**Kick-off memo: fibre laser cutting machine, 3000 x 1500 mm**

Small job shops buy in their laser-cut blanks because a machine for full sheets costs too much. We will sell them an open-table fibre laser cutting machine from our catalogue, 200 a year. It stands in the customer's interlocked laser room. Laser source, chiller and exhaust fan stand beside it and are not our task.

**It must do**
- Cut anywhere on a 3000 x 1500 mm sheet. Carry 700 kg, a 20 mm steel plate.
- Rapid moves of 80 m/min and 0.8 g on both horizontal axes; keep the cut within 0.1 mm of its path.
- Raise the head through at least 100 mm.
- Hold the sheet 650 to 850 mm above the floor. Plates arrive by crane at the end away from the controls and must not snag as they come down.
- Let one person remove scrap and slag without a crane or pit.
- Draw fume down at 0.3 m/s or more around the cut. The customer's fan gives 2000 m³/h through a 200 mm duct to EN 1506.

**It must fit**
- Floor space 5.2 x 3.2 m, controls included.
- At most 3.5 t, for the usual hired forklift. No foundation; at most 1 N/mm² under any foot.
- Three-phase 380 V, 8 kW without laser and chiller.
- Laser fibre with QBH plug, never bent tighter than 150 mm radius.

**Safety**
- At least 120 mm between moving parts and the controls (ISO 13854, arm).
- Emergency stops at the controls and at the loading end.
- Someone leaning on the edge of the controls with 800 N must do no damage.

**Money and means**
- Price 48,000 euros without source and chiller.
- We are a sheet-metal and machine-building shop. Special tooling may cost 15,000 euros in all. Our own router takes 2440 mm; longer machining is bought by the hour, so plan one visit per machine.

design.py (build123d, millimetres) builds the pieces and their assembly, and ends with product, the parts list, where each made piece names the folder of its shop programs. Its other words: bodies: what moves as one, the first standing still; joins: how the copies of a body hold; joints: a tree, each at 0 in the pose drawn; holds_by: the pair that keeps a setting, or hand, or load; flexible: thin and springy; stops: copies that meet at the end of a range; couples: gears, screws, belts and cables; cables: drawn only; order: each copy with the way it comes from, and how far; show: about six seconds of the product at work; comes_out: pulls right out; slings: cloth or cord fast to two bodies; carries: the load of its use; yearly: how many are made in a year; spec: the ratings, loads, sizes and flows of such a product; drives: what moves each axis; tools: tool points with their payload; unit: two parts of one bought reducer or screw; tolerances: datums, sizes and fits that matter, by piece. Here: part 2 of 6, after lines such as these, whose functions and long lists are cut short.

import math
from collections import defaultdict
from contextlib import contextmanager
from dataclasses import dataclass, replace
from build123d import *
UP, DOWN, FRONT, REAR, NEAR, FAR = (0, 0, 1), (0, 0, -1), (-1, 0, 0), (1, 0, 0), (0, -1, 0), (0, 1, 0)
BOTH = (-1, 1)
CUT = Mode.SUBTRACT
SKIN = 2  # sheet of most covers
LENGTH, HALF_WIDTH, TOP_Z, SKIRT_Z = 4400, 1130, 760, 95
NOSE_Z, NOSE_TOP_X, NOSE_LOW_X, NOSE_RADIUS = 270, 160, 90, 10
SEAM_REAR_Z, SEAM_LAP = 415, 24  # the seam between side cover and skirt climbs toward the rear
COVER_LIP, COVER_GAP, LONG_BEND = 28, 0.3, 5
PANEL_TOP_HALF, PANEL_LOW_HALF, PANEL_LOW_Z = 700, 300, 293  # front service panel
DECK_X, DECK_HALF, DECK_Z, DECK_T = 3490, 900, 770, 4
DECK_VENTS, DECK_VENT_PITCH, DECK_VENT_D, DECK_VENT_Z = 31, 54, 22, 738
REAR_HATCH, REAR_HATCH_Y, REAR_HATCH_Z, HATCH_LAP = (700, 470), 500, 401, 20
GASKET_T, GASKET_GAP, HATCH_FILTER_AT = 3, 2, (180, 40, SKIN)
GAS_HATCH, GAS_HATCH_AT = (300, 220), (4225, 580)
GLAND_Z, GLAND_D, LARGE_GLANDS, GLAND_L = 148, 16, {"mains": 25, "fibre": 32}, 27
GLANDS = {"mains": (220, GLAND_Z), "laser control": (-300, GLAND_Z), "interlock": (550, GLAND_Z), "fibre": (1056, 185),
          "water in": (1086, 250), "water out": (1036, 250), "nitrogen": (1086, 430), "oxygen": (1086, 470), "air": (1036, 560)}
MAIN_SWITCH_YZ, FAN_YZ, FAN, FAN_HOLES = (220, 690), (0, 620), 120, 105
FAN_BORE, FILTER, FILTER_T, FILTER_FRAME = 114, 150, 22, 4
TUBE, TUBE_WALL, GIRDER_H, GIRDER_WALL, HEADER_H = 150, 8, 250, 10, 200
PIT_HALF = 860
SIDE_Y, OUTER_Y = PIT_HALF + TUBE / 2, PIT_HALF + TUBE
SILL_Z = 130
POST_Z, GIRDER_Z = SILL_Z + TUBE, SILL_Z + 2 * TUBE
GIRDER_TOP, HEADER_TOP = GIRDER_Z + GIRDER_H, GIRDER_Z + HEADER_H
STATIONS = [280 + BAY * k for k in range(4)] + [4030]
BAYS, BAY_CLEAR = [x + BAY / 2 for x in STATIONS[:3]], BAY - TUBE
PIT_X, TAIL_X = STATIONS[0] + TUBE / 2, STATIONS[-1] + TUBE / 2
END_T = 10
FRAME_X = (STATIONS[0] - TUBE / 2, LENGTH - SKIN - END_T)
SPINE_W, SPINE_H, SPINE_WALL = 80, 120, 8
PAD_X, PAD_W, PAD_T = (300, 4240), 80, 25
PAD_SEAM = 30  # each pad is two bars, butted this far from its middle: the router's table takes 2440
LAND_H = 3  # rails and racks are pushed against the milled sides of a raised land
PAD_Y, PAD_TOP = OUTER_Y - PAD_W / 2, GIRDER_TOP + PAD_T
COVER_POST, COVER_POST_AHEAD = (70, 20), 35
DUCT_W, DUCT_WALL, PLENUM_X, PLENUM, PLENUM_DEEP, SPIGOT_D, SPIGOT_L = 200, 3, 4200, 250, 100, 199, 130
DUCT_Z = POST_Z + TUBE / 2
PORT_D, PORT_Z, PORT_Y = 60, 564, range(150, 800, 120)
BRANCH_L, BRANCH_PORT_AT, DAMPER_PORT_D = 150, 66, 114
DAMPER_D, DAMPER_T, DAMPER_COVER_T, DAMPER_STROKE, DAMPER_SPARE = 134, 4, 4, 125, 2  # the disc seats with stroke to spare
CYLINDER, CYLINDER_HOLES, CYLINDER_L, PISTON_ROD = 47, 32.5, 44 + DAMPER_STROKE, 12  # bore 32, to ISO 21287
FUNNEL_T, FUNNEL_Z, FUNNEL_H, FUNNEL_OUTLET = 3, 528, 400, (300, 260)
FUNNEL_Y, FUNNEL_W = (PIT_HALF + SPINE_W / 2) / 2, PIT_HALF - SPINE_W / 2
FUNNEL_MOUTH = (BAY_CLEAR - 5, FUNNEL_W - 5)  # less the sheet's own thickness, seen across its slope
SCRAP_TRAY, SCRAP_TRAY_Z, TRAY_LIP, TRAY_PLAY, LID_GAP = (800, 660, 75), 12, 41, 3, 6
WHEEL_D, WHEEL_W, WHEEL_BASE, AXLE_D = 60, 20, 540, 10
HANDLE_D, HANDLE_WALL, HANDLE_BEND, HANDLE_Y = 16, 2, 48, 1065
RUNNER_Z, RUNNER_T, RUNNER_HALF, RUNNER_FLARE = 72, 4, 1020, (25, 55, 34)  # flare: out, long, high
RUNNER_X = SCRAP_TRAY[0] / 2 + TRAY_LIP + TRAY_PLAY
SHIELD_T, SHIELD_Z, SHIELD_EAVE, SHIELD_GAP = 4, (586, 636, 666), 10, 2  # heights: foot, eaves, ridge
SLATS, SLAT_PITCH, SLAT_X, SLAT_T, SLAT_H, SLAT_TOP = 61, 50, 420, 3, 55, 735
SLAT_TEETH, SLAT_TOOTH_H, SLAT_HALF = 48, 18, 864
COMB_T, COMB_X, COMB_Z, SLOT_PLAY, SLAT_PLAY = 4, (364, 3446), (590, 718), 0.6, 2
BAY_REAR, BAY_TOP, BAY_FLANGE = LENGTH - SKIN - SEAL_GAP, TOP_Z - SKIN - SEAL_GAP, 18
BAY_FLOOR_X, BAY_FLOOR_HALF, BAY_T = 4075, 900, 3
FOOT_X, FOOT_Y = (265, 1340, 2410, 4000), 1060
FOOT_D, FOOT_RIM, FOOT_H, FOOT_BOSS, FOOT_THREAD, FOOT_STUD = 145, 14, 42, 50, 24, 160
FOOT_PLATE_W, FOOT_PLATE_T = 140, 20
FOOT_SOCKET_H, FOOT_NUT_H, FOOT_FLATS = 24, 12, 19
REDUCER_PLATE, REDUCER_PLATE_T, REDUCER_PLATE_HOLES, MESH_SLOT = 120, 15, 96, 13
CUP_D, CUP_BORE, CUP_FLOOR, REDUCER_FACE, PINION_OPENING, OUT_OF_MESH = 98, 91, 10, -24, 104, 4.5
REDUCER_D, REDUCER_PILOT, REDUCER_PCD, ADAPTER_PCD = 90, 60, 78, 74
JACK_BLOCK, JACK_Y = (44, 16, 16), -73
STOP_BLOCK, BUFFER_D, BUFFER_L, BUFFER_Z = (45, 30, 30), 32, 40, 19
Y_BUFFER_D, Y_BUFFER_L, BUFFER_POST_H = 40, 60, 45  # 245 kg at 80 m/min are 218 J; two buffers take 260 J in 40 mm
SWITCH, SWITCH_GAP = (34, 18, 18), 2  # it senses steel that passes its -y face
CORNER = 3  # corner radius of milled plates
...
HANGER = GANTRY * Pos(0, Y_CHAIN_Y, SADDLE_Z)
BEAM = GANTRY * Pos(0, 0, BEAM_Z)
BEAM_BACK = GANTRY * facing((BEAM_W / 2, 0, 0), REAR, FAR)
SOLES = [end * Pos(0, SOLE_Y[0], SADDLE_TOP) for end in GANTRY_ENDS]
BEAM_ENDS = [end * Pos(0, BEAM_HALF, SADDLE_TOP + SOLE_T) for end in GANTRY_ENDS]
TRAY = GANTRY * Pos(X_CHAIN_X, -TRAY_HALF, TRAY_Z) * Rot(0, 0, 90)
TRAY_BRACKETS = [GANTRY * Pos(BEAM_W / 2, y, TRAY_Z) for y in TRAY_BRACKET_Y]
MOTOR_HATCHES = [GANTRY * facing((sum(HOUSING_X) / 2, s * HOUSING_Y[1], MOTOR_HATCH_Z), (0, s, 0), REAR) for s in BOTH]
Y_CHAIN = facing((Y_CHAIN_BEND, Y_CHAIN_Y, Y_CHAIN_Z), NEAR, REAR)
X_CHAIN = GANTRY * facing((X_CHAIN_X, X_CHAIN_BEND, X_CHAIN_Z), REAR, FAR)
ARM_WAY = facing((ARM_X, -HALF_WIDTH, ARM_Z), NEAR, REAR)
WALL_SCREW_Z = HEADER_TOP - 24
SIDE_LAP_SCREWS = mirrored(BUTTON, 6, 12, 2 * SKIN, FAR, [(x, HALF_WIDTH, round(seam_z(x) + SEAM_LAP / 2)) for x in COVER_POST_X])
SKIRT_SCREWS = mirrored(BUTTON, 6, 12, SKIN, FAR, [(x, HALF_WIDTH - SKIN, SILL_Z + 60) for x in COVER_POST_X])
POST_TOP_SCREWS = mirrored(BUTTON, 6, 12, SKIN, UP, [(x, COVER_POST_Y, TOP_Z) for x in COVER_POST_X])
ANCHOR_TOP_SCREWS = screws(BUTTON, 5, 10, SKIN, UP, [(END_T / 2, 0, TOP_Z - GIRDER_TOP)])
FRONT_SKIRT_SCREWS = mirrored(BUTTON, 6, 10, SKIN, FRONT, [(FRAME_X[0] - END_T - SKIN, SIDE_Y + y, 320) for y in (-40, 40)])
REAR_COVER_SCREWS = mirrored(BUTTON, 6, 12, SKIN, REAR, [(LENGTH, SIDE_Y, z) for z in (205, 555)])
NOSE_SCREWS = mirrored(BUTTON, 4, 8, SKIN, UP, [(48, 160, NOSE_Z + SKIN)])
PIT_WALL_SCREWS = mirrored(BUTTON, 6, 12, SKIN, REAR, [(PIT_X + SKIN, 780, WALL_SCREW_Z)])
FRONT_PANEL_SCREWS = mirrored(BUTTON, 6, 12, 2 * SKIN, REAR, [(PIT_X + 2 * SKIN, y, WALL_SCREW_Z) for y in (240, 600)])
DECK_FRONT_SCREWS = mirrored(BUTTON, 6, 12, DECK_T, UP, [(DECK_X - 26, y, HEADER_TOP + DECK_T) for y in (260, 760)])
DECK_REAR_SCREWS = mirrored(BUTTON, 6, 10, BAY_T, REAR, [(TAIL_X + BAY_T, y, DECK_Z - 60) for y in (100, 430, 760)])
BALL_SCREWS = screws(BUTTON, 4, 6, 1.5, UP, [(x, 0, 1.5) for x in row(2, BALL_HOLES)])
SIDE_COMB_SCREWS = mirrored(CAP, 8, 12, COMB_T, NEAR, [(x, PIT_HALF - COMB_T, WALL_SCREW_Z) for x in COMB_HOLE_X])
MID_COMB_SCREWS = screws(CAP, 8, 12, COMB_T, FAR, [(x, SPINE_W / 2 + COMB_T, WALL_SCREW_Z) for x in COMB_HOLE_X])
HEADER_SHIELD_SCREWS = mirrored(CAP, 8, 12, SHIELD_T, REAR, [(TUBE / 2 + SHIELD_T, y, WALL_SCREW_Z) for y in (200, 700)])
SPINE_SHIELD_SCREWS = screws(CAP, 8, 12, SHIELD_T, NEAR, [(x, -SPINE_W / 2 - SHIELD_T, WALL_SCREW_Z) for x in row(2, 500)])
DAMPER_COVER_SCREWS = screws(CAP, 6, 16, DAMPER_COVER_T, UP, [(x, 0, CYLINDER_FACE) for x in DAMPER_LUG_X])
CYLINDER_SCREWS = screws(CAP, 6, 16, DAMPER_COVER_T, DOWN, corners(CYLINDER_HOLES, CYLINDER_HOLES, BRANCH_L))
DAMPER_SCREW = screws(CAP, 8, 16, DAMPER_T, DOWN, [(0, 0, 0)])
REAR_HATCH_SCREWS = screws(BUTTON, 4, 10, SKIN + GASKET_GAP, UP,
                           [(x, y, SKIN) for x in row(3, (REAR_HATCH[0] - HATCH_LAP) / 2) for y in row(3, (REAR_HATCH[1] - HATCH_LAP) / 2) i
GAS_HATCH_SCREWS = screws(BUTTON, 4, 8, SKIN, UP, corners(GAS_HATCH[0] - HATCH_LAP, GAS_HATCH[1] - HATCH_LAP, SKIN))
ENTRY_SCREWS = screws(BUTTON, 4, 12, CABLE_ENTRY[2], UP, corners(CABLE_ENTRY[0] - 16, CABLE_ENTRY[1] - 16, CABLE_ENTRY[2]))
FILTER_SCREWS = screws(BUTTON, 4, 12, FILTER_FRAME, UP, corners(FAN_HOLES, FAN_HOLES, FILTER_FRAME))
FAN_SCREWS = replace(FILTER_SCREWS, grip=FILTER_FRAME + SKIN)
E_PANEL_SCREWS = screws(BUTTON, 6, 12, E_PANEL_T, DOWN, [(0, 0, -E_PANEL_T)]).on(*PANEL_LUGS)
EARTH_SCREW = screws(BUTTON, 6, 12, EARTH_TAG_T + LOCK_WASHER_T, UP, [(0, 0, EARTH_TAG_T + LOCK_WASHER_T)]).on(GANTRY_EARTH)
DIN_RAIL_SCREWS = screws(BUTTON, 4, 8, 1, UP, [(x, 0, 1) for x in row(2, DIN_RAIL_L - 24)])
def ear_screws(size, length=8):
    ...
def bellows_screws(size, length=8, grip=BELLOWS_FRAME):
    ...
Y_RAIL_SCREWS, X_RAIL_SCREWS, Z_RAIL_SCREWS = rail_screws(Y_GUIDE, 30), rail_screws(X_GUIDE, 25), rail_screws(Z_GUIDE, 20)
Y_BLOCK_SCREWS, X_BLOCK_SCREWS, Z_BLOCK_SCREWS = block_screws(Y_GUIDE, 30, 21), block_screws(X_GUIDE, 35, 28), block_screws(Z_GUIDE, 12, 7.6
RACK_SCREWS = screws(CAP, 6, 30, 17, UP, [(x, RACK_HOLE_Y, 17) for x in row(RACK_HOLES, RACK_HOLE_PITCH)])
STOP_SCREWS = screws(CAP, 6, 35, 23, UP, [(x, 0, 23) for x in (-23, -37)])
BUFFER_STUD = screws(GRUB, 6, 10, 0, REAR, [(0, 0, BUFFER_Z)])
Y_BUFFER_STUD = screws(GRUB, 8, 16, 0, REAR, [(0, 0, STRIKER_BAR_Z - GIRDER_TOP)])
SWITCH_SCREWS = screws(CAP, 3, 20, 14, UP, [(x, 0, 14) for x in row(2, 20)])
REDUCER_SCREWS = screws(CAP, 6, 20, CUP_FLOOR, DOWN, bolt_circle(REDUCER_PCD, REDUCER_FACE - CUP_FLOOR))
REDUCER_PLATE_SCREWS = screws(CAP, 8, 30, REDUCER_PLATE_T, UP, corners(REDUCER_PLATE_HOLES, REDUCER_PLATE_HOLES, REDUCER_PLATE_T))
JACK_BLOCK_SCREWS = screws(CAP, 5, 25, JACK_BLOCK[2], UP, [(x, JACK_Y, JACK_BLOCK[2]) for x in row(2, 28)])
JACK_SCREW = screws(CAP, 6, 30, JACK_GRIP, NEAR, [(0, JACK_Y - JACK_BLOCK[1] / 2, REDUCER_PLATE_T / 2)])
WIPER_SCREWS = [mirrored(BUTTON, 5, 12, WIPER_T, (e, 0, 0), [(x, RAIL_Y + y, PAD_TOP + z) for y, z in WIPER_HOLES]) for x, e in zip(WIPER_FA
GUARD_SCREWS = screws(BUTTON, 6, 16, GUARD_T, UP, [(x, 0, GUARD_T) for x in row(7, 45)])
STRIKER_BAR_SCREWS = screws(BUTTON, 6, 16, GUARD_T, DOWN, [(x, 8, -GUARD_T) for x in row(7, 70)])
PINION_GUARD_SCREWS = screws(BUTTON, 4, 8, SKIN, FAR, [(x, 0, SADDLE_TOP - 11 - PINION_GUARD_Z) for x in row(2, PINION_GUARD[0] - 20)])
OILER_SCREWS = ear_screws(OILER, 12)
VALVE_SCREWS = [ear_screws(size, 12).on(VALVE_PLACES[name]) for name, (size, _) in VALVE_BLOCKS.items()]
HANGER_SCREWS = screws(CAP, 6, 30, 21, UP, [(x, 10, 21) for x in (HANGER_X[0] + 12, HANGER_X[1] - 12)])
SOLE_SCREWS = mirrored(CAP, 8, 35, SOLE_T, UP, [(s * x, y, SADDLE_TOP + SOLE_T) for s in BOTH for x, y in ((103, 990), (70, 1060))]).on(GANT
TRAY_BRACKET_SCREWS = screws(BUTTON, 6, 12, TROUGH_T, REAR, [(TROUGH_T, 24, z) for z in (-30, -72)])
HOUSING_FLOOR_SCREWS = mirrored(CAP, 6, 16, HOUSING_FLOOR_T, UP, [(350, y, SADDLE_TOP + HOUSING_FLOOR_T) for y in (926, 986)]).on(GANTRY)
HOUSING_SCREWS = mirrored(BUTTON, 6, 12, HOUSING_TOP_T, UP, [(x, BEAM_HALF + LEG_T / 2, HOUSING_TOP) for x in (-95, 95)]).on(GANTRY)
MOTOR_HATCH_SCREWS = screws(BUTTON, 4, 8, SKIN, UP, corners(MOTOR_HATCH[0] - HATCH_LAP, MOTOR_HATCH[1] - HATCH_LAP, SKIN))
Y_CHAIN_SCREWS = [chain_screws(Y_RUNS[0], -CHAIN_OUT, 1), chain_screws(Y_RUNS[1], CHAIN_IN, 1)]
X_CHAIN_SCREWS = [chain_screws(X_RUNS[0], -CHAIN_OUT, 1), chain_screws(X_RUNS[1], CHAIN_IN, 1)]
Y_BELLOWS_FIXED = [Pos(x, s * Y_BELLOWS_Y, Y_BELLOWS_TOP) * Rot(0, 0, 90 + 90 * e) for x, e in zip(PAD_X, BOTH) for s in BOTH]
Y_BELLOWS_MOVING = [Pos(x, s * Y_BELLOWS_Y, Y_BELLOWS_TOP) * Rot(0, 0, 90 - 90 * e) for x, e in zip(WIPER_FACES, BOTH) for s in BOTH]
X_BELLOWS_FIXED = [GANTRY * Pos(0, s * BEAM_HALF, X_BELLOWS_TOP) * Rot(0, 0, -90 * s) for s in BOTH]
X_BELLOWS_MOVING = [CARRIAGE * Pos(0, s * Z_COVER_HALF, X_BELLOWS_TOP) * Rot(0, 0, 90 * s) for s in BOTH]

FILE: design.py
Y_BELLOWS_SCREWS, X_BELLOWS_SCREWS = bellows_screws(Y_BELLOWS), bellows_screws(X_BELLOWS, 10)
CARRIAGE_BELLOWS_SCREWS = bellows_screws(X_BELLOWS, 12, BELLOWS_FRAME + SKIN + COVER_GAP).on(*X_BELLOWS_MOVING)
ARM_FOOT_SCREWS = screws(CAP, 10, 25, ARM_FOOT_T, UP, corners(44, 90, ARM_PAD_T + ARM_FOOT_T))
FILLER_SCREWS = screws(BUTTON, 4, 8, SKIN, UP, [(x, round(seam_z(ARM_X) + SEAM_LAP / 2) - ARM_Z, 0) for x in row(2, 40)])
ARM_FLANGE_SCREWS = screws(CAP, 6, 25, ARM_FLANGE_T, DOWN, bolt_circle(84, -ARM_FLANGE_T))
LUG_SCREW = screws(BUTTON, 5, 12, CONSOLE_BACK_T, DOWN, [(0, 0, -CONSOLE_BACK_T)])


# ================================================================ features
def block(x, y, z, mode=Mode.ADD):
    """A box between two limits on each axis."""
    with Locations((min(x), min(y), min(z))):
        Box(*(abs(b - a) for a, b in (x, y, z)), align=Align.MIN, mode=mode)


def span(width, middle=0):
    return middle - width / 2, middle + width / 2


def rod(d, z0, z1, at=(Location(),), mode=Mode.ADD):
    """A cylinder along the z of each place."""
    with Locations(*(place * Pos(0, 0, (z0 + z1) / 2) for place in at)):
        Cylinder(d / 2, abs(z1 - z0), mode=mode)


def bore(d, z0, z1, at=(Location(),)):
    rod(d, z0, z1, at, CUT)


def slab(x, y, z, radius=CORNER, at=Location(), mode=Mode.ADD):
    """A plate with round corners."""
    with BuildSketch(Plane(at * Pos(sum(x) / 2, sum(y) / 2, z[0]))) as sketch:
        RectangleRounded(x[1] - x[0], y[1] - y[0], radius)
    extrude(sketch.sketch, amount=z[1] - z[0], mode=mode)


def prism(points, plane, depth, mode=Mode.ADD):
    with BuildSketch(plane) as sketch:
        Polygon(*points, align=None)
    extrude(sketch.sketch, amount=depth, dir=plane.z_dir, mode=mode)


def turned(points, mode=Mode.ADD):
    """A profile (r, z) revolved about z."""
    with BuildSketch(Plane.XZ) as sketch:
        Polygon(*points, align=None)
    revolve(sketch.sketch, Axis.Z, mode=mode)


def seat_bore(d, mouth, floor):
    """A fitting bore with a lead-in at its mouth."""
    inward = math.copysign(LEAD_IN, floor - mouth)
    turned([(0, mouth), (d / 2 + LEAD_IN, mouth), (d / 2, mouth + inward), (d / 2, floor), (0, floor)], CUT)


def box_tube(plane, width, height, wall, length):
    """Cold-formed hollow section to EN 10219."""
    with BuildSketch(plane) as sketch:
        RectangleRounded(width, height, 2 * wall)
        RectangleRounded(width - 2 * wall, height - 2 * wall, wall, mode=CUT)
    extrude(sketch.sketch, amount=length)


def clearance(*patterns, sunk=0):
    """Clearance holes, counterbored by sunk above the heads' seats."""
    for p in patterns:
        bore(CLEARANCE[p.d], 0.5, -p.grip - 0.5, p.seats)
        if sunk:
            bore(COUNTERBORE[p.d], 0, sunk, p.seats)


def tap_drill(d):
    return round(d - PITCH[d], 1)


def thread_depth(pattern):
    return math.ceil(pattern.length - pattern.grip + 1.5 * PITCH[pattern.d])


def tapped(*patterns, through=0):
    """Tapped holes: through a wall of that thickness, or blind with the tap drill running on."""
    for p in patterns:
        if through:
            bore(p.d, 0.5 - p.grip, -p.grip - through, p.seats)
            continue
        core, end = tap_drill(p.d) / 2, -p.grip - thread_depth(p)
        floor = end - 2 * PITCH[p.d]
        with BuildPart(mode=Mode.PRIVATE) as hole:
            turned([(0, -p.grip), (p.d / 2, -p.grip), (p.d / 2, end), (core, end), (core, floor), (0, floor - core / math.tan(math.radians(59)))])
        with Locations(*p.seats):
            add(hole.part, mode=CUT)


def clinch_holes(t, *patterns):
    """Holes for clinch nuts in sheet that is too thin to tap."""
    for p in patterns:
        bore(CLINCH[p.d][0], 0.5 - p.grip, -p.grip - t, p.seats)


def fold(t, metal, *walls, inside=None, radii=None):
    """Sheet of thickness t, folded from walls that are given by their sharp corners. The metal lies toward "metal" of the first wall.
    Each further wall is bent from the first one that shares an edge with it (inside radius t if not given, or radii[its number]); other shared edges are corner seams."""
    walls = [[Vector(p) for p in wall] for wall in walls]
    edges = lambda wall: list(zip(wall, wall[1:] + wall[:1]))
    normal = lambda wall: sum((a.cross(b) for a, b in edges(wall)), Vector()).normalized()

    def shared(one, other):
        for i, (a, b) in enumerate(edges(one)):
            along = (b - a).normalized()
            for j, ends in enumerate(edges(other)):
                low, high = sorted((p - a).dot(along) for p in ends)
                if all((p - a).cross(along).length < 1e-6 for p in ends) and min(high, (b - a).length) - max(low, 0) > t:
                    yield i, j, along, (ends[1] - ends[0]).dot(along) > 0

    if normal(walls[0]).dot(Vector(metal)) > 0:
        walls[0].reverse()
    setbacks, bends = defaultdict(float), []
    for k, wall in enumerate(walls[1:], 1):
        neighbours = [n for n in range(k) if any(shared(walls[n], wall))]
        if next(shared(walls[neighbours[0]], wall))[3]:
            wall.reverse()
        for n, (i, j, along, _) in ((n, edge) for n in neighbours for edge in shared(walls[n], wall)):
            angle = math.atan2(normal(walls[n]).cross(normal(wall)).dot(along), normal(walls[n]).dot(normal(wall)))
            radius = (radii or {}).get(k, inside or t) + (t if angle > 0 else 0)
            if n == neighbours[0]:
                bends.append((n, i, k, j, along, angle, radius))
            setbacks[n, i] = setbacks[k, j] = radius * math.tan(abs(angle) / 2) if n == neighbours[0] else t * math.tan(angle / 2) + COVER_GAP / 2
    flats = []
    for k, wall in enumerate(walls):
        inward = [normal(wall).cross((b - a).normalized()) for a, b in edges(wall)]
        flats.append([])
        for i, corner in enumerate(wall):
            before, after, cos = setbacks[k, (i - 1) % len(wall)], setbacks[k, i], inward[i - 1].dot(inward[i])
            flats[k].append(corner + (inward[i - 1] * (before - cos * after) + inward[i] * (after - cos * before)) / (1 - cos * cos))
        extrude(Face(Wire.make_polygon(flats[k])), amount=t, dir=-normal(wall))
    for n, i, k, j, along, angle, radius in bends:
        (a, b), (c, d), out = edges(flats[n])[i], edges(flats[k])[j], normal(walls[n])
        a, b = a + along * max(0, (d - a).dot(along)), b + along * min(0, (c - b).dot(along))
        axis = Axis(a - out * math.copysign(radius, angle), along * math.copysign(1, angle))
        add(Solid.revolve(Face(Wire.make_polygon([a, b, b - out * t, a - out * t])), abs(math.degrees(angle)), axis))


def strips(profile, half):
    """Walls across y, one for each leg of a profile (x, z); half is one half width, or one for each leg."""
    halves = half if isinstance(half, list) else [half] * len(profile)
    return [[(x0, -h, z0), (x0, h, z0), (x1, h, z1), (x1, -h, z1)] for (x0, z0), (x1, z1), h in zip(profile, profile[1:], halves)]


def flange(a, b, reach):
    """A wall that stands on the edge from a to b."""
    return [a, b, Vector(b) + Vector(reach), Vector(a) + Vector(reach)]


def pan(length, width, height):
    """The floor and the four walls of an open box."""
    floor = [(-length / 2, -width / 2, 0), (length / 2, -width / 2, 0), (length / 2, width / 2, 0), (-length / 2, width / 2, 0)]
    return [floor] + [flange(a, b, (0, 0, height)) for a, b in zip(floor, floor[1:] + floor[:1])]


# ================================================================ bed weldment
FRAME_L = FRAME_X[1] - FRAME_X[0]
ACROSS_PIT = Plane.XZ.offset(-PIT_HALF)


def girder(place):
    with BuildPart() as tube:
        box_tube(Plane.YZ, TUBE, GIRDER_H, GIRDER_WALL, FRAME_L)
        for pattern in (SIDE_COMB_SCREWS, SWITCH_SCREWS.on(*Y_SWITCHES), *VALVE_SCREWS):
            tapped(pattern.seen_from(place), through=GIRDER_WALL)
    return tube.part


def make_near_girder():
    return girder(GIRDERS[0])


def make_far_girder():
    return girder(GIRDERS[1])


def make_side_sill():
    with BuildPart() as tube:
        box_tube(Plane.YZ, TUBE, TUBE, TUBE_WALL, FRAME_L)
        bore(9, 0, TUBE, [facing((FRAME_L / 2, 0, 0), DOWN)])  # vent
    return tube.part


def make_post():
    with BuildPart() as tube:
        box_tube(Plane.XY, TUBE, TUBE, TUBE_WALL, GIRDER_Z - POST_Z)
        bore(CABLE_HOLE, *span(TUBE), [facing((ARM_X - STATIONS[0], 0, ARM_Z - POST_Z), FAR)])  # vent and cable way
    return tube.part


def make_cross_sill():
    with BuildPart() as tube:
        box_tube(ACROSS_PIT, TUBE, TUBE, TUBE_WALL, 2 * PIT_HALF)
        bore(9, 0, TUBE, [facing((0, 0, 0), DOWN)])  # vent
    return tube.part


def header(place, *patterns, ports=False):
    """An upper cross tube. With ports it draws fume from the bay ahead and passes it down to two dampers."""
    with BuildPart() as tube:
        box_tube(ACROSS_PIT, TUBE, HEADER_H, TUBE_WALL, 2 * PIT_HALF)
        if ports:
            bore(PORT_D, 0, TUBE, [facing((0, s * y, PORT_Z - place.position.Z), FRONT) for y in PORT_Y for s in BOTH])
            bore(DAMPER_PORT_D, 0, HEADER_H, [facing((0, s * (DUCT_W / 2 + BRANCH_PORT_AT), 0), DOWN) for s in BOTH])
        else:
            bore(9, 0, HEADER_H, [facing((0, FUNNEL_Y, 0), DOWN)])  # vent
        tapped(*(pattern.seen_from(place) for pattern in patterns), through=TUBE_WALL)
    return tube.part


def make_front_header():
    return header(HEADERS[0], PIT_WALL_SCREWS, FRONT_PANEL_SCREWS)


def make_middle_header():
    return header(HEADERS[1], HEADER_SHIELD_SCREWS.on(Pos(STATIONS[1], 0)), ports=True)


def make_rear_header():
    return header(HEADERS[3], DECK_FRONT_SCREWS, ports=True)


def make_tail_tube():
    return header(HEADERS[4])


SPINES = [Pos(x - BAY_CLEAR / 2, 0, HEADER_TOP - SPINE_H / 2) for x in BAYS]


def make_spine():
    with BuildPart() as tube:
        box_tube(Plane.YZ, SPINE_W, SPINE_H, SPINE_WALL, BAY_CLEAR)
        tapped(MID_COMB_SCREWS.seen_from(SPINES[0]), SPINE_SHIELD_SCREWS.on(Pos(BAYS[0], 0)).seen_from(SPINES[0]), through=SPINE_WALL)
    return tube.part


def make_panel_lug():
    with BuildPart() as lug:
        block(span(PANEL_LUG), span(PANEL_LUG), (0, LUG))
        bore(E_PANEL_SCREWS.d, 0, LUG)
    return lug.part


def make_end_plate():
    with BuildPart() as plate:
        block((0, END_T), span(TUBE), (0, GIRDER_TOP - SILL_Z))
        tapped(FRONT_SKIRT_SCREWS.seen_from(END_PLATES[0]), REAR_COVER_SCREWS.seen_from(END_PLATES[2]), through=END_T)
    return plate.part


def make_foot_plate():
    with BuildPart() as plate:
        slab(span(FOOT_PLATE_W), (PIT_HALF - FOOT_Y, HALF_WIDTH - 3 * SKIN - FOOT_Y), (0, FOOT_PLATE_T), 5)
        bore(CLEARANCE[FOOT_THREAD], 0, FOOT_PLATE_T)
    return plate.part


def make_foot_socket():
    with BuildPart() as socket:
        rod(FOOT_BOSS, -FOOT_SOCKET_H, 0)
        bore(FOOT_THREAD, -FOOT_SOCKET_H, 0)
    return socket.part


def make_bay_floor():
    """Floor, front and sides are seam welded into a box for the electrics. The rear cover shuts it against a seal on their flanges."""
    rear = BAY_REAR - BAY_FLOOR_X
    with BuildPart() as floor:
        fold(BAY_T, DOWN, *strips([(0, 0), (rear, 0), (rear, -BAY_FLANGE)], BAY_FLOOR_HALF))
        bore(EARTH_STUD[0], -BAY_T, 0, [BAY_FLOOR.inverse() * EARTH_POINTS["bed"]])
    return floor.part


def make_bay_front():
    with BuildPart() as wall:
        fold(BAY_T, REAR, *strips([(TAIL_X, SILL_Z), (TAIL_X, BAY_TOP), (TAIL_X + BAY_FLANGE, BAY_TOP)], [PIT_HALF, PIT_HALF - BAY_FLANGE - COVER_GAP]))
        slab(span(DUCT_W + COVER_GAP), span(TUBE + COVER_GAP), (0, BAY_T), 2 * DUCT_WALL, facing((TAIL_X, 0, DUCT_Z), REAR, FAR), CUT)
        for lug in PANEL_LUGS:
            slab(span(PANEL_LUG + 10), span(PANEL_LUG + 10), (0, LUG), at=lug, mode=CUT)
        clearance(DECK_REAR_SCREWS)
    return wall.part


def bay_side(side):
    outline = [(x, side * PIT_HALF, z) for x, z in ((TAIL_X + BAY_T, SILL_Z), (BAY_REAR, SILL_Z), (BAY_REAR, BAY_TOP), (TAIL_X + BAY_T, BAY_TOP))]
    inward, entry = (0, -side * BAY_FLANGE, 0), CABLE_ENTRIES[side > 0]
    with BuildPart() as wall:
        fold(BAY_T, inward, outline, flange(*outline[1:3], inward), flange(*outline[2:], inward))
        slab(span(ENTRY_WINDOW[0]), span(ENTRY_WINDOW[1]), (-BAY_T, 0), at=entry, mode=CUT)
        tapped(ENTRY_SCREWS.on(entry), through=BAY_T)
        bore(GLAND_D + 0.4, -BAY_T, 0, LEAD_GLANDS)
    return wall.part


def make_near_bay_side():
    return bay_side(-1)


def make_far_bay_side():
    return bay_side(1)


def make_foot_pad():
    with BuildPart() as pad:
        turned([(FOOT_THREAD / 2, 0), (FOOT_D / 2 - 1, 0), (FOOT_D / 2, 1), (FOOT_D / 2, FOOT_RIM), (FOOT_BOSS / 2, FOOT_H), (FOOT_THREAD / 2, FOOT_H)])
    return pad.part


def make_cover_post():
    with BuildPart() as bar:
        block(span(COVER_POST[0]), span(COVER_POST[1]), (0, TOP_Z - SKIN - SILL_Z))
        for place in COVER_POSTS[:len(COVER_POST_X)]:  # one post suits every station of the climbing seam
            tapped(SIDE_LAP_SCREWS.seen_from(place), through=COVER_POST[1])
        tapped(SKIRT_SCREWS.seen_from(COVER_POSTS[0]), through=COVER_POST[1])
        tapped(POST_TOP_SCREWS.seen_from(COVER_POSTS[0]))
    return bar.part


def rail_pad(end):
    reach = (PAD_SEAM, end - PADS[1].position.X)
    with BuildPart() as bar:
        block(reach, span(PAD_W), span(PAD_T))
        block(reach, Y_LAND, (0, PAD_T / 2 + LAND_H))
        tapped(Y_RAIL_SCREWS.on(Y_RAILS[1]).seen_from(PADS[1]), RACK_SCREWS.on(*Y_RACK_PLACES[Y_RACKS:]).seen_from(PADS[1]), through=PAD_T)
    return bar.part


def make_rail_pad():
    return rail_pad(PAD_X[0])


def make_short_rail_pad():
    return rail_pad(PAD_X[1])


def make_bellows_anchor():
    with BuildPart() as plate:
        block((0, END_T), span(Y_BELLOWS["width"]), (0, TOP_Z - SKIN - GIRDER_TOP))
        tapped(Y_BELLOWS_SCREWS.on(Y_BELLOWS_FIXED[0]).seen_from(ANCHORS[0]), through=END_T)
        tapped(ANCHOR_TOP_SCREWS)
    return plate.part


def make_buffer_post():
    with BuildPart() as post:
        block((-Y_BUFFER_D, 0), span(Y_BUFFER_D), (0, BUFFER_POST_H))
        tapped(Y_BUFFER_STUD)
    return post.part


def make_duct():
    with BuildPart() as tube:
        box_tube(Plane.YZ, DUCT_W, TUBE, DUCT_WALL, PLENUM_X - FRAME_X[0])
        bore(DAMPER_PORT_D, 0, -DUCT_WALL, [Pos(-FRAME_X[0], 0, -DUCT_Z) * seat for seat in DAMPERS.values()])
    return tube.part


def make_duct_branch():
    with BuildPart() as tube:
        box_tube(Plane.XY, DUCT_W, TUBE, DUCT_WALL, BRANCH_L)
        bore(DAMPER_PORT_D, 0, TUBE, [facing((0, 0, BRANCH_PORT_AT), FAR)])
    return tube.part


def make_damper_cover():
    """Carries a damper's cylinder; with it off, branch and duct can be cleaned."""
    with BuildPart() as cover:
        slab(span(DUCT_W + 2 * PANEL_LUG), span(TUBE - 2), (BRANCH_L, CYLINDER_FACE), 6)
        bore(PISTON_ROD + 2, BRANCH_L, CYLINDER_FACE)
        clearance(DAMPER_COVER_SCREWS, CYLINDER_SCREWS)
    return cover.part


def make_damper_disc():
    with BuildPart() as disc:
        rod(DAMPER_D, 0, DAMPER_T)
        clearance(DAMPER_SCREW)
    return disc.part


def make_duct_cap():
    with BuildPart() as plate:
        slab(span(DUCT_W - DUCT_WALL), span(TUBE - DUCT_WALL), (0, DUCT_WALL), 5)
    return plate.part


def make_plenum():
    with BuildPart() as box:
        fold(DUCT_WALL, UP, *pan(PLENUM, PLENUM, PLENUM_DEEP))
        slab(span(DUCT_W - 2 * DUCT_WALL), span(TUBE - 2 * DUCT_WALL), (0, DUCT_WALL), mode=CUT)
    return box.part


def make_plenum_lid():
    with BuildPart() as plate:
        slab(span(PLENUM), span(PLENUM), (0, DUCT_WALL))
        bore(SPIGOT_D - 2 * DUCT_WALL, 0, DUCT_WALL)
    return plate.part


def make_exhaust_spigot():
    with BuildPart() as tube:  # the male end for a 200 mm duct to EN 1506
        rod(SPIGOT_D, 0, SPIGOT_L)
        bore(SPIGOT_D - 2 * DUCT_WALL, 0, SPIGOT_L)
    return tube.part


def make_funnel_half():
    x, y, u, v = (size / 2 for size in FUNNEL_MOUTH + FUNNEL_OUTLET)
    with BuildPart() as half:
        fold(FUNNEL_T, DOWN, [(-x, y, 0), (x, y, 0), (u, v, -FUNNEL_H), (-u, v, -FUNNEL_H)], [(x, y, 0), (x, -y, 0), (u, -v, -FUNNEL_H), (u, v, -FUNNEL_H)])
    return half.part


def header_shield(y0, y1, past_spine=0):
    """A bare roof that stands clear of a header, sheds the slag, and is screwed on by its rear wall to be renewed."""
    foot, eaves, ridge = SHIELD_Z
    profile = [(x, y0 + SHIELD_GAP, z) for x, z in ((TUBE / 2, foot), (TUBE / 2, eaves), (0, ridge), (-TUBE / 2 - SHIELD_EAVE, eaves))]
    walls = [flange(a, b, (0, y1 - y0 - 2 * SHIELD_GAP - short, 0)) for a, b, short in zip(profile, profile[1:], (past_spine, 0, 0))]
    with BuildPart() as roof:
        fold(SHIELD_T, REAR, *walls, inside=1.5 * SHIELD_T)
        clearance(HEADER_SHIELD_SCREWS)
    return roof.part


def make_heat_shield():
    return header_shield(SPINE_W / 2 + COMB_T, PIT_HALF - COMB_T)


def make_long_heat_shield():
    return header_shield(COMB_T - PIT_HALF, SPINE_W / 2, SPINE_W)


def make_spine_shield():
    (foot, eaves, ridge), half = SHIELD_Z, BAY_CLEAR / 2 - SHIELD_EAVE - 2 * SHIELD_GAP
    profile = [(-half, -SPINE_W / 2, foot), (-half, -SPINE_W / 2, eaves), (-half, SPINE_W / 2 - SHIELD_GAP, ridge)]
    with BuildPart() as roof:
        fold(SHIELD_T, NEAR, *(flange(a, b, (2 * half, 0, 0)) for a, b in zip(profile, profile[1:])), inside=1.5 * SHIELD_T)
        clearance(SPINE_SHIELD_SCREWS)
    return roof.part


def make_tray_runner():
    """Steers the scrap trays in by their lips, from a flared mouth behind each skirt."""
    out, length, height = RUNNER_FLARE
    strip = flange((0, -RUNNER_HALF, 0), (0, RUNNER_HALF, 0), (0, 0, SILL_Z - RUNNER_Z))
    with BuildPart() as runner:
        fold(RUNNER_T, REAR, strip, *(flange((0, s * RUNNER_HALF, 0), (0, s * RUNNER_HALF, height), (out, s * length, 0)) for s in BOTH))
    return runner.part


def make_tray_lid():
    """Roofs a tray round the funnel's outlet, against false air. Its inner flange is the tray's stop."""
    half, top, rim = SCRAP_TRAY[1] / 2 + SKIN, SILL_Z + SKIN, SCRAP_TRAY_Z + SCRAP_TRAY[2]
    wide, narrow = RUNNER_X + RUNNER_T, RUNNER_X - COVER_GAP
    ends = [flange((-narrow, s * half, top), (narrow, s * half, top), (0, 0, low - top)) for s, low in zip(BOTH, (RUNNER_Z, rim + LID_GAP))]
    slopes = [(mouth - outlet) / (2 * FUNNEL_H) for mouth, outlet in zip(FUNNEL_MOUTH, FUNNEL_OUTLET)]
    spout = [outlet + 2 * (slope * (top - FUNNEL_Z + FUNNEL_H) + FUNNEL_T * math.hypot(1, slope)) for outlet, slope in zip(FUNNEL_OUTLET, slopes)]
    with BuildPart() as lid:
        fold(SKIN, DOWN, flange((-wide, -half, top), (wide, -half, top), (0, 2 * half, 0)), *ends)
        slab(span(spout[0]), span(spout[1]), (SILL_Z, top), mode=CUT)
    return lid.part


WHEELS = [facing((s * SCRAP_TRAY[0] / 2, y, WHEEL_D / 2 - SCRAP_TRAY_Z), (s, 0, 0)) for s in BOTH for y in row(2, WHEEL_BASE)]  # on a tray


def make_scrap_tray():
    length, width, height = SCRAP_TRAY
    lips = [flange((s * length / 2, 10 - width / 2, height), (s * length / 2, width / 2 - 10, height), (s * TRAY_LIP, 0, 0)) for s in BOTH]
    with BuildPart() as tray:
        fold(SKIN, UP, *pan(length, width, height), *lips)
        bore(CLEARANCE[AXLE_D], -SKIN, 0, WHEELS)
    return tray.part


HANDLE_HALF, HANDLE_REACH = (SCRAP_TRAY[0] + HANDLE_D) / 2, HANDLE_Y - FUNNEL_Y


def make_tray_handle():
    """Lies under a tray's lips and reaches out to the skirt."""
    with BuildPart() as handle:
        with BuildLine() as path:
            FilletPolyline((-HANDLE_HALF, 0), (-HANDLE_HALF, HANDLE_REACH), (HANDLE_HALF, HANDLE_REACH), (HANDLE_HALF, 0), radius=HANDLE_BEND)
        with BuildSketch(Plane.XZ), Locations((-HANDLE_HALF, 0)):
            Circle(HANDLE_D / 2)
            Circle(HANDLE_D / 2 - HANDLE_WALL, mode=CUT)
        sweep(path=path.line)
    return handle.part


SLAT_PLACES_X = [SLAT_X + k * SLAT_PITCH for k in range(SLATS)]

def make_comb():
    with BuildPart() as comb:
        with BuildSketch(Plane.XZ):
            with Locations((COMB_X[0], COMB_Z[0])):
                Rectangle(COMB_X[1] - COMB_X[0], COMB_Z[1] - COMB_Z[0], align=Align.MIN)
            with Locations(*((x, HEADER_TOP) for x in STATIONS[:4])):
                Rectangle(TUBE + 30, HEADER_H, align=(Align.CENTER, Align.MAX), mode=CUT)
            with Locations(*((x, SLAT_TOP - SLAT_H) for x in SLAT_PLACES_X)):
                Rectangle(SLAT_T + SLOT_PLAY, SLAT_H, align=(Align.CENTER, Align.MIN), mode=CUT)
        extrude(amount=-COMB_T)
        clearance(MID_COMB_SCREWS.seen_from(COMBS[1]))
    return comb.part


def make_slat():
    step, shoulder, spur = SLAT_HALF / SLAT_TEETH, PIT_HALF - COMB_T - SLAT_PLAY, 8  # the spurs keep it between the side combs
    teeth = [p for y in row(SLAT_TEETH, 2 * step) for p in ((y - step, SLAT_H - SLAT_TOOTH_H), (y - 1, SLAT_H), (y + 1, SLAT_H))]
    end = [(SLAT_HALF, 0), (shoulder, 0), (shoulder, -spur), (shoulder - 3 * spur, -spur), (shoulder - 4 * spur, 0)]
    with BuildPart() as slat:
        prism([*teeth, (SLAT_HALF, SLAT_H - SLAT_TOOTH_H), *end, *((-y, z) for y, z in end[::-1])], Plane.YZ.offset(-SLAT_T / 2), SLAT_T)
    return slat.part


def channel(length, width, height, open_end=0):
    floor = [(0, -width / 2, 0), (length, -width / 2, 0), (length, width / 2, 0), (0, width / 2, 0)]
    return floor, flange(*floor[:2], (0, 0, height)), flange((length - open_end, width / 2, 0), floor[3], (0, 0, height))


def make_chain_trough():
    with BuildPart() as trough:
        fold(TROUGH_T, UP, *channel(TROUGH_X[1] - TROUGH_X[0], TROUGH_W, TROUGH_H), inside=LONG_BEND)
        clinch_holes(TROUGH_T, Y_CHAIN_SCREWS[0].on(Y_CHAIN).seen_from(TROUGH))
    return trough.part


def make_stop_block():
    with BuildPart() as stop:
        block((-STOP_BLOCK[0], 0), span(STOP_BLOCK[1]), (0, STOP_BLOCK[2]))
        clearance(STOP_SCREWS, sunk=7)
        tapped(BUFFER_STUD)
    return stop.part


# ================================================================ fixed covers
REAR_TOP_X = TAIL_X + 1
LAP_X = 80  # the skirt's lap starts behind the front cover's flange


def side_cover():
    y = HALF_WIDTH
    with BuildPart() as cover:
        fold(SKIN, NEAR, [(0, y, NOSE_Z), (LENGTH, y, SEAM_REAR_Z), (LENGTH, y, TOP_Z), (NOSE_TOP_X, y, TOP_Z)],
             flange((PIT_X + SKIN, y, TOP_Z), (REAR_TOP_X - 1, y, TOP_Z), (0, -COVER_LIP, 0)))
        clearance(SIDE_LAP_SCREWS, POST_TOP_SCREWS)
    return cover.part


def hatch_opening(size, place):
    slab(span(size[0] - 2 * HATCH_LAP), span(size[1] - 2 * HATCH_LAP), (-SKIN, 0), 12, place, CUT)


def make_far_side_cover():
    with BuildPart() as cover:
        add(side_cover())
        hatch_opening(GAS_HATCH, GAS_HATCH_PLACE)
        clinch_holes(SKIN, GAS_HATCH_SCREWS.on(GAS_HATCH_PLACE))
    return cover.part


def make_gas_hatch():
    """Vents the valve space, which is also open to the floor"""
    with BuildPart() as hatch:
        with BuildSketch():
            RectangleRounded(*GAS_HATCH, 8)
            with GridLocations(120, 20, 2, 5):
                SlotOverall(100, 6, mode=CUT)
        extrude(amount=SKIN)
        clearance(GAS_HATCH_SCREWS)
    return hatch.part


def make_near_side_cover():
    with BuildPart() as cover:
        mirror(side_cover(), about=Plane.XZ)
        bore(ARM_HOLE, -SKIN, 0, [ARM_WAY])
        block(span(ARM_SLOT, ARM_X), (-HALF_WIDTH, SKIN - HALF_WIDTH), (NOSE_Z, ARM_Z), CUT)  # it lifts off the arm
    return cover.part


def make_arm_filler():
    """Shuts the side cover's slot under the arm, flush with it"""
    half = ARM_SLOT / 2 - COVER_GAP
    with BuildPart() as filler:
        prism([*((x, seam_z(ARM_X + x) - ARM_Z) for x in (-half, half)), (half, -20), (-half, -20)], Plane.XY, -SKIN)
        bore(ARM_HOLE, -SKIN, 0)
        clearance(FILLER_SCREWS)
    return filler.part


def make_far_skirt():
    y = HALF_WIDTH - SKIN
    outline = [(NOSE_LOW_X, SKIRT_Z), (LENGTH, SKIRT_Z), (LENGTH, SEAM_REAR_Z + SEAM_LAP), (LAP_X, seam_z(LAP_X) + SEAM_LAP), (LAP_X, NOSE_Z), (0, NOSE_Z)]
    with BuildPart() as skirt:
        fold(SKIN, NEAR, [(x, y, z) for x, z in outline], flange((NOSE_LOW_X + 40, y, SKIRT_Z), (LENGTH - 30, y, SKIRT_Z), (0, -COVER_LIP, 0)))
        clearance(SIDE_LAP_SCREWS, SKIRT_SCREWS)
    return skirt.part


def make_near_skirt():
    with BuildPart() as skirt:
        mirror(make_far_skirt(), about=Plane.XZ)
        clinch_holes(SKIN, FILLER_SCREWS.on(ARM_WAY))
    return skirt.part


def make_front_skirt():
    back, half = FRAME_X[0] - END_T, HALF_WIDTH - 2 * SKIN - COVER_GAP
    with BuildPart() as skirt:
        fold(SKIN, UP, *strips([(NOSE_LOW_X + COVER_LIP, SKIRT_Z), (NOSE_LOW_X, SKIRT_Z), (0, NOSE_Z), (back - SKIN, NOSE_Z), (back - SKIN, NOSE_Z + 66)], [half, half, half, OUTER_Y]), inside=LONG_BEND)
        clearance(FRONT_SKIRT_SCREWS)
        clinch_holes(SKIN, NOSE_SCREWS)
    return skirt.part


NOSE_SLOPE = Plane((0, 0, NOSE_Z), x_dir=NEAR, z_dir=(NOSE_Z - TOP_Z, 0, NOSE_TOP_X))
PIT_WALL_Z = WALL_SCREW_Z - 12


def spine_notch():
    slab(span(SPINE_W + 24), (0, HEADER_TOP + 12), (0, 2 * SKIN), 6, facing((PIT_X, 0, 0), REAR, FAR), CUT)


def make_front_cover():
    half, pit = HALF_WIDTH - SKIN - COVER_GAP, PIT_X + SKIN
    with BuildPart() as cover:
        fold(SKIN, UP, *strips([(LAP_X - 15, NOSE_Z), (0, NOSE_Z), (NOSE_TOP_X, TOP_Z), (pit, TOP_Z), (pit, PIT_WALL_Z)], [half, half, half, PIT_HALF - 5]), radii={2: NOSE_RADIUS})
        prism([(-270, 70), (270, 70), (580, 450), (-580, 450)], NOSE_SLOPE, -SKIN, CUT)  # service opening
        spine_notch()
        clearance(NOSE_SCREWS, PIT_WALL_SCREWS, FRONT_PANEL_SCREWS, POST_TOP_SCREWS, ANCHOR_TOP_SCREWS.on(*ANCHORS))
    return cover.part


def make_front_panel():
    """Lies on the front cover and closes its service opening."""
    low_x, pit = nose_x(PANEL_LOW_Z), PIT_X + SKIN
    slope = [(low_x, -PANEL_LOW_HALF, PANEL_LOW_Z), (low_x, PANEL_LOW_HALF, PANEL_LOW_Z), (NOSE_TOP_X, PANEL_TOP_HALF, TOP_Z), (NOSE_TOP_X, -PANEL_TOP_HALF, TOP_Z)]
    with BuildPart() as panel:
        fold(SKIN, FRONT, slope, *strips([(NOSE_TOP_X, TOP_Z), (pit, TOP_Z), (pit, PIT_WALL_Z)], PANEL_TOP_HALF), radii={1: NOSE_RADIUS + SKIN, 2: 2 * SKIN})
        spine_notch()
        clearance(FRONT_PANEL_SCREWS)
    return panel.part


def make_rear_deck():
    rear, half = TAIL_X, PIT_HALF - 10
    top = strips([(DECK_X, DECK_Z), (rear, DECK_Z)], DECK_HALF)
    front = strips([(DECK_X, DECK_Z), (DECK_X, HEADER_TOP + DECK_T), (DECK_X - 40, HEADER_TOP + DECK_T)], half)
    back = strips([(rear, DECK_Z), (rear, DECK_Z - 80)], half)
    sides = [flange((DECK_X + 12, s * DECK_HALF, DECK_Z), (rear - 12, s * DECK_HALF, DECK_Z), (0, 0, -30)) for s in BOTH]
    with BuildPart() as deck:
        fold(DECK_T, DOWN, *top, *front, *back, *sides)
        bore(DECK_VENT_D, 0, DECK_T, [facing((DECK_X, y, DECK_VENT_Z), REAR) for y in row(DECK_VENTS, DECK_VENT_PITCH)])
        clearance(DECK_FRONT_SCREWS)
        tapped(DECK_REAR_SCREWS, BALL_SCREWS.on(*BALLS), through=DECK_T)
    return deck.part


def make_rear_cover():
    profile = [(REAR_TOP_X, TOP_Z), (LENGTH, TOP_Z), (LENGTH, SKIRT_Z), (LENGTH - COVER_LIP, SKIRT_Z)]
    with BuildPart() as cover:
        fold(SKIN, DOWN, *strips(profile, HALF_WIDTH - 2 * SKIN - COVER_GAP), inside=LONG_BEND)
        for opening in REAR_OPENINGS:
            hatch_opening(REAR_HATCH, opening)
        bore(SPIGOT_D + 4, -SKIN, 0, [REAR_WALL * Pos(0, DUCT_Z)])
        for name, at in GLANDS.items():
            bore(LARGE_GLANDS.get(name, GLAND_D) + 0.4, -SKIN, 0, [REAR_WALL * Pos(*at)])
        bore(BUTTON_HOLE, -SKIN, 0, [REAR_WALL * Pos(*MAIN_SWITCH_YZ), *REAR_STOPS])
        bore(FAN_BORE, -SKIN, 0, [REAR_WALL * Pos(*FAN_YZ)])
        clearance(REAR_COVER_SCREWS, ANCHOR_TOP_SCREWS.on(*ANCHORS), FAN_SCREWS.on(REAR_WALL * Pos(*FAN_YZ)))
        clinch_holes(SKIN, REAR_HATCH_SCREWS.on(*REAR_HATCHES))
        bore(EARTH_STUD[0], -SKIN, 0, [EARTH_POINTS["rear cover"]])
    return cover.part


def make_rear_hatch():
    with BuildPart() as hatch:
        slab(span(REAR_HATCH[0]), span(REAR_HATCH[1]), (0, SKIN), 8)
        bore(FAN_BORE, -SKIN, 0, [Pos(*HATCH_FILTER_AT)])
        clinch_holes(SKIN, FILTER_SCREWS.on(Pos(*HATCH_FILTER_AT)))
        clearance(REAR_HATCH_SCREWS)
        bore(EARTH_STUD[0], -SKIN, 0, [HATCH_EARTH])
    return hatch.part


def electric_panel(side):
    with BuildPart() as panel:
        slab(sorted(side * y for y in E_PANEL_Y), E_PANEL_Z, (-E_PANEL_T, 0), 5)
        clearance(E_PANEL_SCREWS.seen_from(E_PANEL))
        for size, places in UNITS.values():
            tapped(ear_screws(size).on(*(Pos(*p) for p in places)), through=E_PANEL_T)
        tapped(DIN_RAIL_SCREWS.on(Pos(*DIN_RAIL_AT)), through=E_PANEL_T)
        bore(EARTH_STUD[0], -E_PANEL_T, 0, [E_PANEL.inverse() * EARTH_POINTS["drive panel" if side > 0 else "control panel"]])
        bore(STANDOFF_D, -E_PANEL_T, 0, [Pos(*BOARD_AT) * Pos(*p) for p in BOARD_POSTS])  # for clinch standoffs
    return panel.part


def make_control_panel():
    return electric_panel(-1)


def make_drive_panel():
    return electric_panel(1)


def make_io_board():
    with BuildPart() as board:
        block(span(BOARD[0]), span(BOARD[1]), (0, BOARD[2]))
        bore(BOARD_HOLE_D, 0, BOARD[2], [Pos(*p) for p in BOARD_POSTS])
    return board.part


# ================================================================ gantry
def make_far_saddle():
    here, drive = SADDLES[1], Y_DRIVES[1]
    with BuildPart() as saddle:
        slab(SADDLE_X, [y - RAIL_Y for y in SADDLE_Y], (0, SADDLE_T))
        bore(PINION_OPENING, 0, -SADDLE_T, [here.inverse() * drive * DRIVE_OPENING])
        slab(span(CABLE_WINDOW[0], CABLE_WINDOW_AT[0]), span(CABLE_WINDOW[1], CABLE_WINDOW_AT[1] - RAIL_Y), (0, SADDLE_T), CABLE_WINDOW_R, mode=CUT)
        clearance(Y_BLOCK_SCREWS.on(*Y_BLOCKS).seen_from(here), HANGER_SCREWS.on(HANGER).seen_from(here), sunk=10)
        for pattern in (REDUCER_PLATE_SCREWS.on(drive), JACK_BLOCK_SCREWS.on(drive), SOLE_SCREWS, HOUSING_FLOOR_SCREWS, *WIPER_SCREWS,
                        GUARD_SCREWS.on(GUARDS[1]), PINION_GUARD_SCREWS.on(PINION_GUARDS[1]), OILER_SCREWS.on(SADDLE_OILERS[1])):
            tapped(pattern.seen_from(here))
        bore(11, 0, SADDLE_T, [Pos(SADDLE_OIL_WAY[0], SADDLE_OIL_WAY[1] - RAIL_Y)])
    return saddle.part


def make_near_saddle():
    with BuildPart() as saddle:
        mirror(make_far_saddle(), about=Plane.XZ)
        with Locations(*((x, RAIL_Y - y, SADDLE_T - DOWEL_L / 2) for x, y in DOWELS)):  # blind, so that neither chips nor dowels fall through
            Cylinder(DOWEL_D / 2, DOWEL_L, align=(Align.CENTER, Align.CENTER, Align.MIN), mode=CUT)
            Cone(0, DOWEL_D / 2, 0.3 * DOWEL_D, align=(Align.CENTER, Align.CENTER, Align.MAX), mode=CUT)  # the drill's point
    return saddle.part


def make_wiper_plate():
    """Closes a saddle's end round rail and rack, and carries the bellows"""
    outline = [(-37, 3), (-22, 3), (-22, 29), (62, 29), (62, 8), (142, 8), (142, 70), (-37, 70)]
    with BuildPart() as plate:
        prism(outline, Plane.YZ.offset(-WIPER_T / 2), WIPER_T)
        clearance(WIPER_SCREWS[0].seen_from(WIPERS[1]))
        tapped(Y_BELLOWS_SCREWS.on(Y_BELLOWS_MOVING[1]).seen_from(WIPERS[1]), through=WIPER_T)
    return plate.part


def make_rack_guard():
    """Keeps sparks and fingers from under a saddle, and carries the striker bar"""
    with BuildPart() as guard:
        slab(span(SADDLE_X[1] - SADDLE_X[0]), (PAD_TOP - 3 - SADDLE_Z - SADDLE_T / 2, SADDLE_T / 2 - 2), (0, GUARD_T))
        clearance(GUARD_SCREWS, STRIKER_BAR_SCREWS.on(STRIKER_BARS[1]).seen_from(GUARDS[1]))
    return guard.part


def make_striker_bar():
    """Trips the limit switches, then meets the buffers"""
    with BuildPart() as bar:
        block(span(WIPER_FACES[1] - WIPER_FACES[0]), span(STRIKER_BAR), (0, STRIKER_BAR))
        tapped(STRIKER_BAR_SCREWS)
    return bar.part


def make_pinion_guard():
    length, width, height = PINION_GUARD
    floor = flange((-length / 2, 0, 0), (length / 2, 0, 0), (0, -width, 0))
    ends = [flange((x, -3 * SKIN, 0), (x, -width, 0), (0, 0, height)) for x in row(2, length)]
    with BuildPart() as guard:
        fold(SKIN, UP, floor, flange(*floor[:2], (0, 0, SADDLE_TOP - 4 - PINION_GUARD_Z)), *ends)
        clearance(PINION_GUARD_SCREWS)
    return guard.part


def make_chain_hanger():
    web, low = CHAIN_W / 2 + 2 * HANGER_T, Y_CHAIN_Z + CHAIN_IN - HANGER_T - SADDLE_Z
    top, foot = [[(x, web, z) for x in HANGER_X] for z in (0, low)]
    with BuildPart() as hanger:
        fold(HANGER_T, NEAR, top + foot[::-1], flange(*top, (0, -50, 0)), flange(*foot, (0, -80, 0)))
        clinch_holes(HANGER_T, HANGER_SCREWS, Y_CHAIN_SCREWS[1].on(Y_CHAIN).seen_from(HANGER))
    return hanger.part


def make_reducer_plate():
    with BuildPart() as plate:
        with BuildSketch():
            RectangleRounded(REDUCER_PLATE, REDUCER_PLATE, CORNER)
            with GridLocations(REDUCER_PLATE_HOLES, REDUCER_PLATE_HOLES, 2, 2):
                SlotOverall(MESH_SLOT, CLEARANCE[8], rotation=90, mode=CUT)
        extrude(amount=REDUCER_PLATE_T)
        rod(CUP_D, REDUCER_FACE - CUP_FLOOR, 0)
        bore(CUP_BORE, REDUCER_FACE, REDUCER_PLATE_T)
        seat_bore(REDUCER_PILOT, REDUCER_FACE, REDUCER_FACE - CUP_FLOOR)
        clearance(REDUCER_SCREWS)
        tapped(JACK_SCREW, through=REDUCER_PLATE / 4)
    return plate.part


def make_jack_block():
    with BuildPart() as jack:
        block(span(JACK_BLOCK[0]), span(JACK_BLOCK[1]), (0, JACK_BLOCK[2]))
        clearance(JACK_BLOCK_SCREWS.seen_from(Pos(0, JACK_Y)), JACK_SCREW.seen_from(Pos(0, JACK_Y)))
    return jack.part


def beam_section():
    """A tube with a cross of ribs, as extruded; its stock is milled off the seats of rails and rack."""
    height = BEAM_TOP - BEAM_Z
    cell_w, cell_h = (BEAM_W - 2 * BEAM_WALL - BEAM_RIB) / 2, (height - BEAM_ROOF - BEAM_WALL - BEAM_RIB) / 2
    with BuildSketch() as section:
        Rectangle(BEAM_W, height + BEAM_STOCK, align=(Align.CENTER, Align.MIN))
        with Locations((0, BEAM_WALL + cell_h + BEAM_RIB / 2)), GridLocations(cell_w + BEAM_RIB, cell_h + BEAM_RIB, 2, 2):
            RectangleRounded(cell_w, cell_h, BEAM_FILLET, mode=CUT)
    return section.sketch


OIL_PUMP_PLACE, SENSOR_BOX_PLACE = BEAM_BACK * Pos(*OIL_PUMP_AT), BEAM_BACK * Pos(*SENSOR_BOX_AT)


def make_beam():
    on_top = X_RAIL_SCREWS.on(*X_RAILS), RACK_SCREWS.on(*X_RACK_PLACES), STOP_SCREWS.on(*X_STOPS)
    behind = TRAY_BRACKET_SCREWS.on(*TRAY_BRACKETS), ear_screws(OIL_PUMP).on(OIL_PUMP_PLACE), ear_screws(SENSOR_BOX).on(SENSOR_BOX_PLACE)
    seat = BEAM_TOP - BEAM_Z
    with BuildPart() as beam:
        extrude(Plane.XZ.offset(-BEAM_HALF) * beam_section(), amount=2 * BEAM_HALF)
        block(span(BEAM_W), span(2 * BEAM_SEAT_HALF), (seat, seat + BEAM_STOCK), CUT)
        block(X_LAND, span(2 * BEAM_LAND_HALF), (seat, seat + LAND_H))
        tapped(*(pattern.seen_from(BEAM) for pattern in on_top), through=BEAM_ROOF + 1)
        tapped(*(pattern.seen_from(BEAM) for pattern in behind), through=BEAM_WALL + 1)
        tapped(SWITCH_SCREWS.on(*X_SWITCHES).seen_from(BEAM))
    return beam.part


def make_leg_cheek():
    step = SADDLE_TOP + SOLE_T
    outline = [(LEG_Y, BEAM_Z), (BEAM_HALF, BEAM_Z), (BEAM_HALF, step), (SOLE_Y[0], step), (SOLE_Y[0], LEG_LOW_Z), (LEG_Y, LEG_LOW_Z)]
    with BuildPart() as cheek:
        prism([(y - BEAM_HALF, z - BEAM_Z) for y, z in outline], Plane.YZ.offset(-LEG_T / 2), LEG_T)
    return cheek.part


def make_leg_web():
    with BuildPart() as web:
        fold(WEB_T, REAR, *strips([(0, BEAM_Z - LEG_LOW_Z), (0, 0), (SOLE_Y[0] - LEG_Y, 0)], BEAM_W / 2 - LEG_T), radii={1: 8})
    return web.part


def make_leg_sole():
    with BuildPart() as sole:
        slab(span(2 * SOLE_HALF), (0, SOLE_Y[1] - SOLE_Y[0]), (0, SOLE_T), 6)
        clearance(SOLE_SCREWS.seen_from(SOLES[1]))
        bore(DOWEL_D, 0, SOLE_T, [Pos(x, y - SOLE_Y[0]) for x, y in DOWELS])
    return sole.part


BEAM_CABLE_WAY, BEAM_CELL_PITCH = (43, 933), 95  # x, z of the cell that carries the near side's cables


def make_beam_end():
    low, wide = SADDLE_TOP + SOLE_T, X_BELLOWS["width"] / 2
    side = [(BEAM_W / 2, 0), (BEAM_W / 2, BEAM_TOP - 25 - low), (wide, BEAM_TOP - 7 - low), (wide, HOUSING_RIM - low)]
    with BuildPart() as plate:
        prism(side + [(-x, z) for x, z in side[::-1]], Plane.XZ, -LEG_T)
        bore(CABLE_HOLE, 0, LEG_T, [facing((s * BEAM_CABLE_WAY[0], 0, BEAM_CABLE_WAY[1] + z - low), FAR) for s in BOTH for z in (0, BEAM_CELL_PITCH)])
        bore(14, 0, LEG_T, [facing((0, 0, BEAM_TOP + SWITCH[2] / 2 - low), FAR)])  # for the limit switch's lead
        tapped(X_BELLOWS_SCREWS.on(X_BELLOWS_FIXED[1]).seen_from(BEAM_ENDS[1]), EARTH_SCREW.seen_from(BEAM_ENDS[1]), through=LEG_T)
        tapped(HOUSING_SCREWS.seen_from(BEAM_ENDS[1]))
    return plate.part


def make_chain_tray():
    with BuildPart() as tray:
        fold(TROUGH_T, UP, *channel(2 * TRAY_HALF, TRAY_W, TROUGH_H, open_end=150))
        clinch_holes(TROUGH_T, X_CHAIN_SCREWS[0].on(X_CHAIN).seen_from(TRAY))
    return tray.part


def make_tray_bracket():
    reach, height = X_CHAIN_X + TRAY_W / 2 - BEAM_W / 2, 90
    with BuildPart() as bracket:
        fold(TROUGH_T, FAR, [(0, 0, 0), (reach, 0, 0), (reach, 0, -30), (40, 0, -height), (0, 0, -height)],
             flange((0, 0, -12), (0, 0, -height), (0, 40, 0)), flange((12, 0, 0), (reach, 0, 0), (0, 30, 0)))
        clearance(TRAY_BRACKET_SCREWS)
    return bracket.part


HOUSING_LOW_X = (HOUSING_X[0] + HOUSING_TAPER_X, HOUSING_X[1] - HOUSING_TAPER_X)
CHAIN_NOTCH_X = span(TRAY_W, X_CHAIN_X)


def housing(side):
    """Outer wall, front and rear in one blank, each tapered below the crease."""
    (x0, x1), (u0, u1) = HOUSING_X, HOUSING_LOW_X
    inner, outer, low = (side * y for y in (HOUSING_Y[0] + SKIN, HOUSING_Y[1], HOUSING_Y[1] - HOUSING_TAPER_Y))
    walls = [flange((x0, outer, HOUSING_RIM), (x1, outer, HOUSING_RIM), (0, 0, HOUSING_CREASE - HOUSING_RIM))]
    walls += [flange((x, outer, HOUSING_RIM), (x, outer, HOUSING_CREASE), (0, inner - outer, 0)) for x in HOUSING_X]
    walls += [[(x, outer, HOUSING_CREASE), (x, inner, HOUSING_CREASE), (u, inner, HOUSING_LOW), (u, low, HOUSING_LOW)] for x, u in zip(HOUSING_X, HOUSING_LOW_X)]
    walls += [[(x0, outer, HOUSING_CREASE), (x1, outer, HOUSING_CREASE), (u1, low, HOUSING_LOW), (u0, low, HOUSING_LOW)]]
    hatch = GANTRY.inverse() * MOTOR_HATCHES[side > 0]
    with BuildPart() as shell:
        fold(SKIN, (0, -side, 0), *walls)
        hatch_opening(MOTOR_HATCH, hatch)
        clinch_holes(SKIN, MOTOR_HATCH_SCREWS.on(hatch))
    return shell.part


def make_near_housing():
    return housing(-1)


def make_far_housing():
    return housing(1)
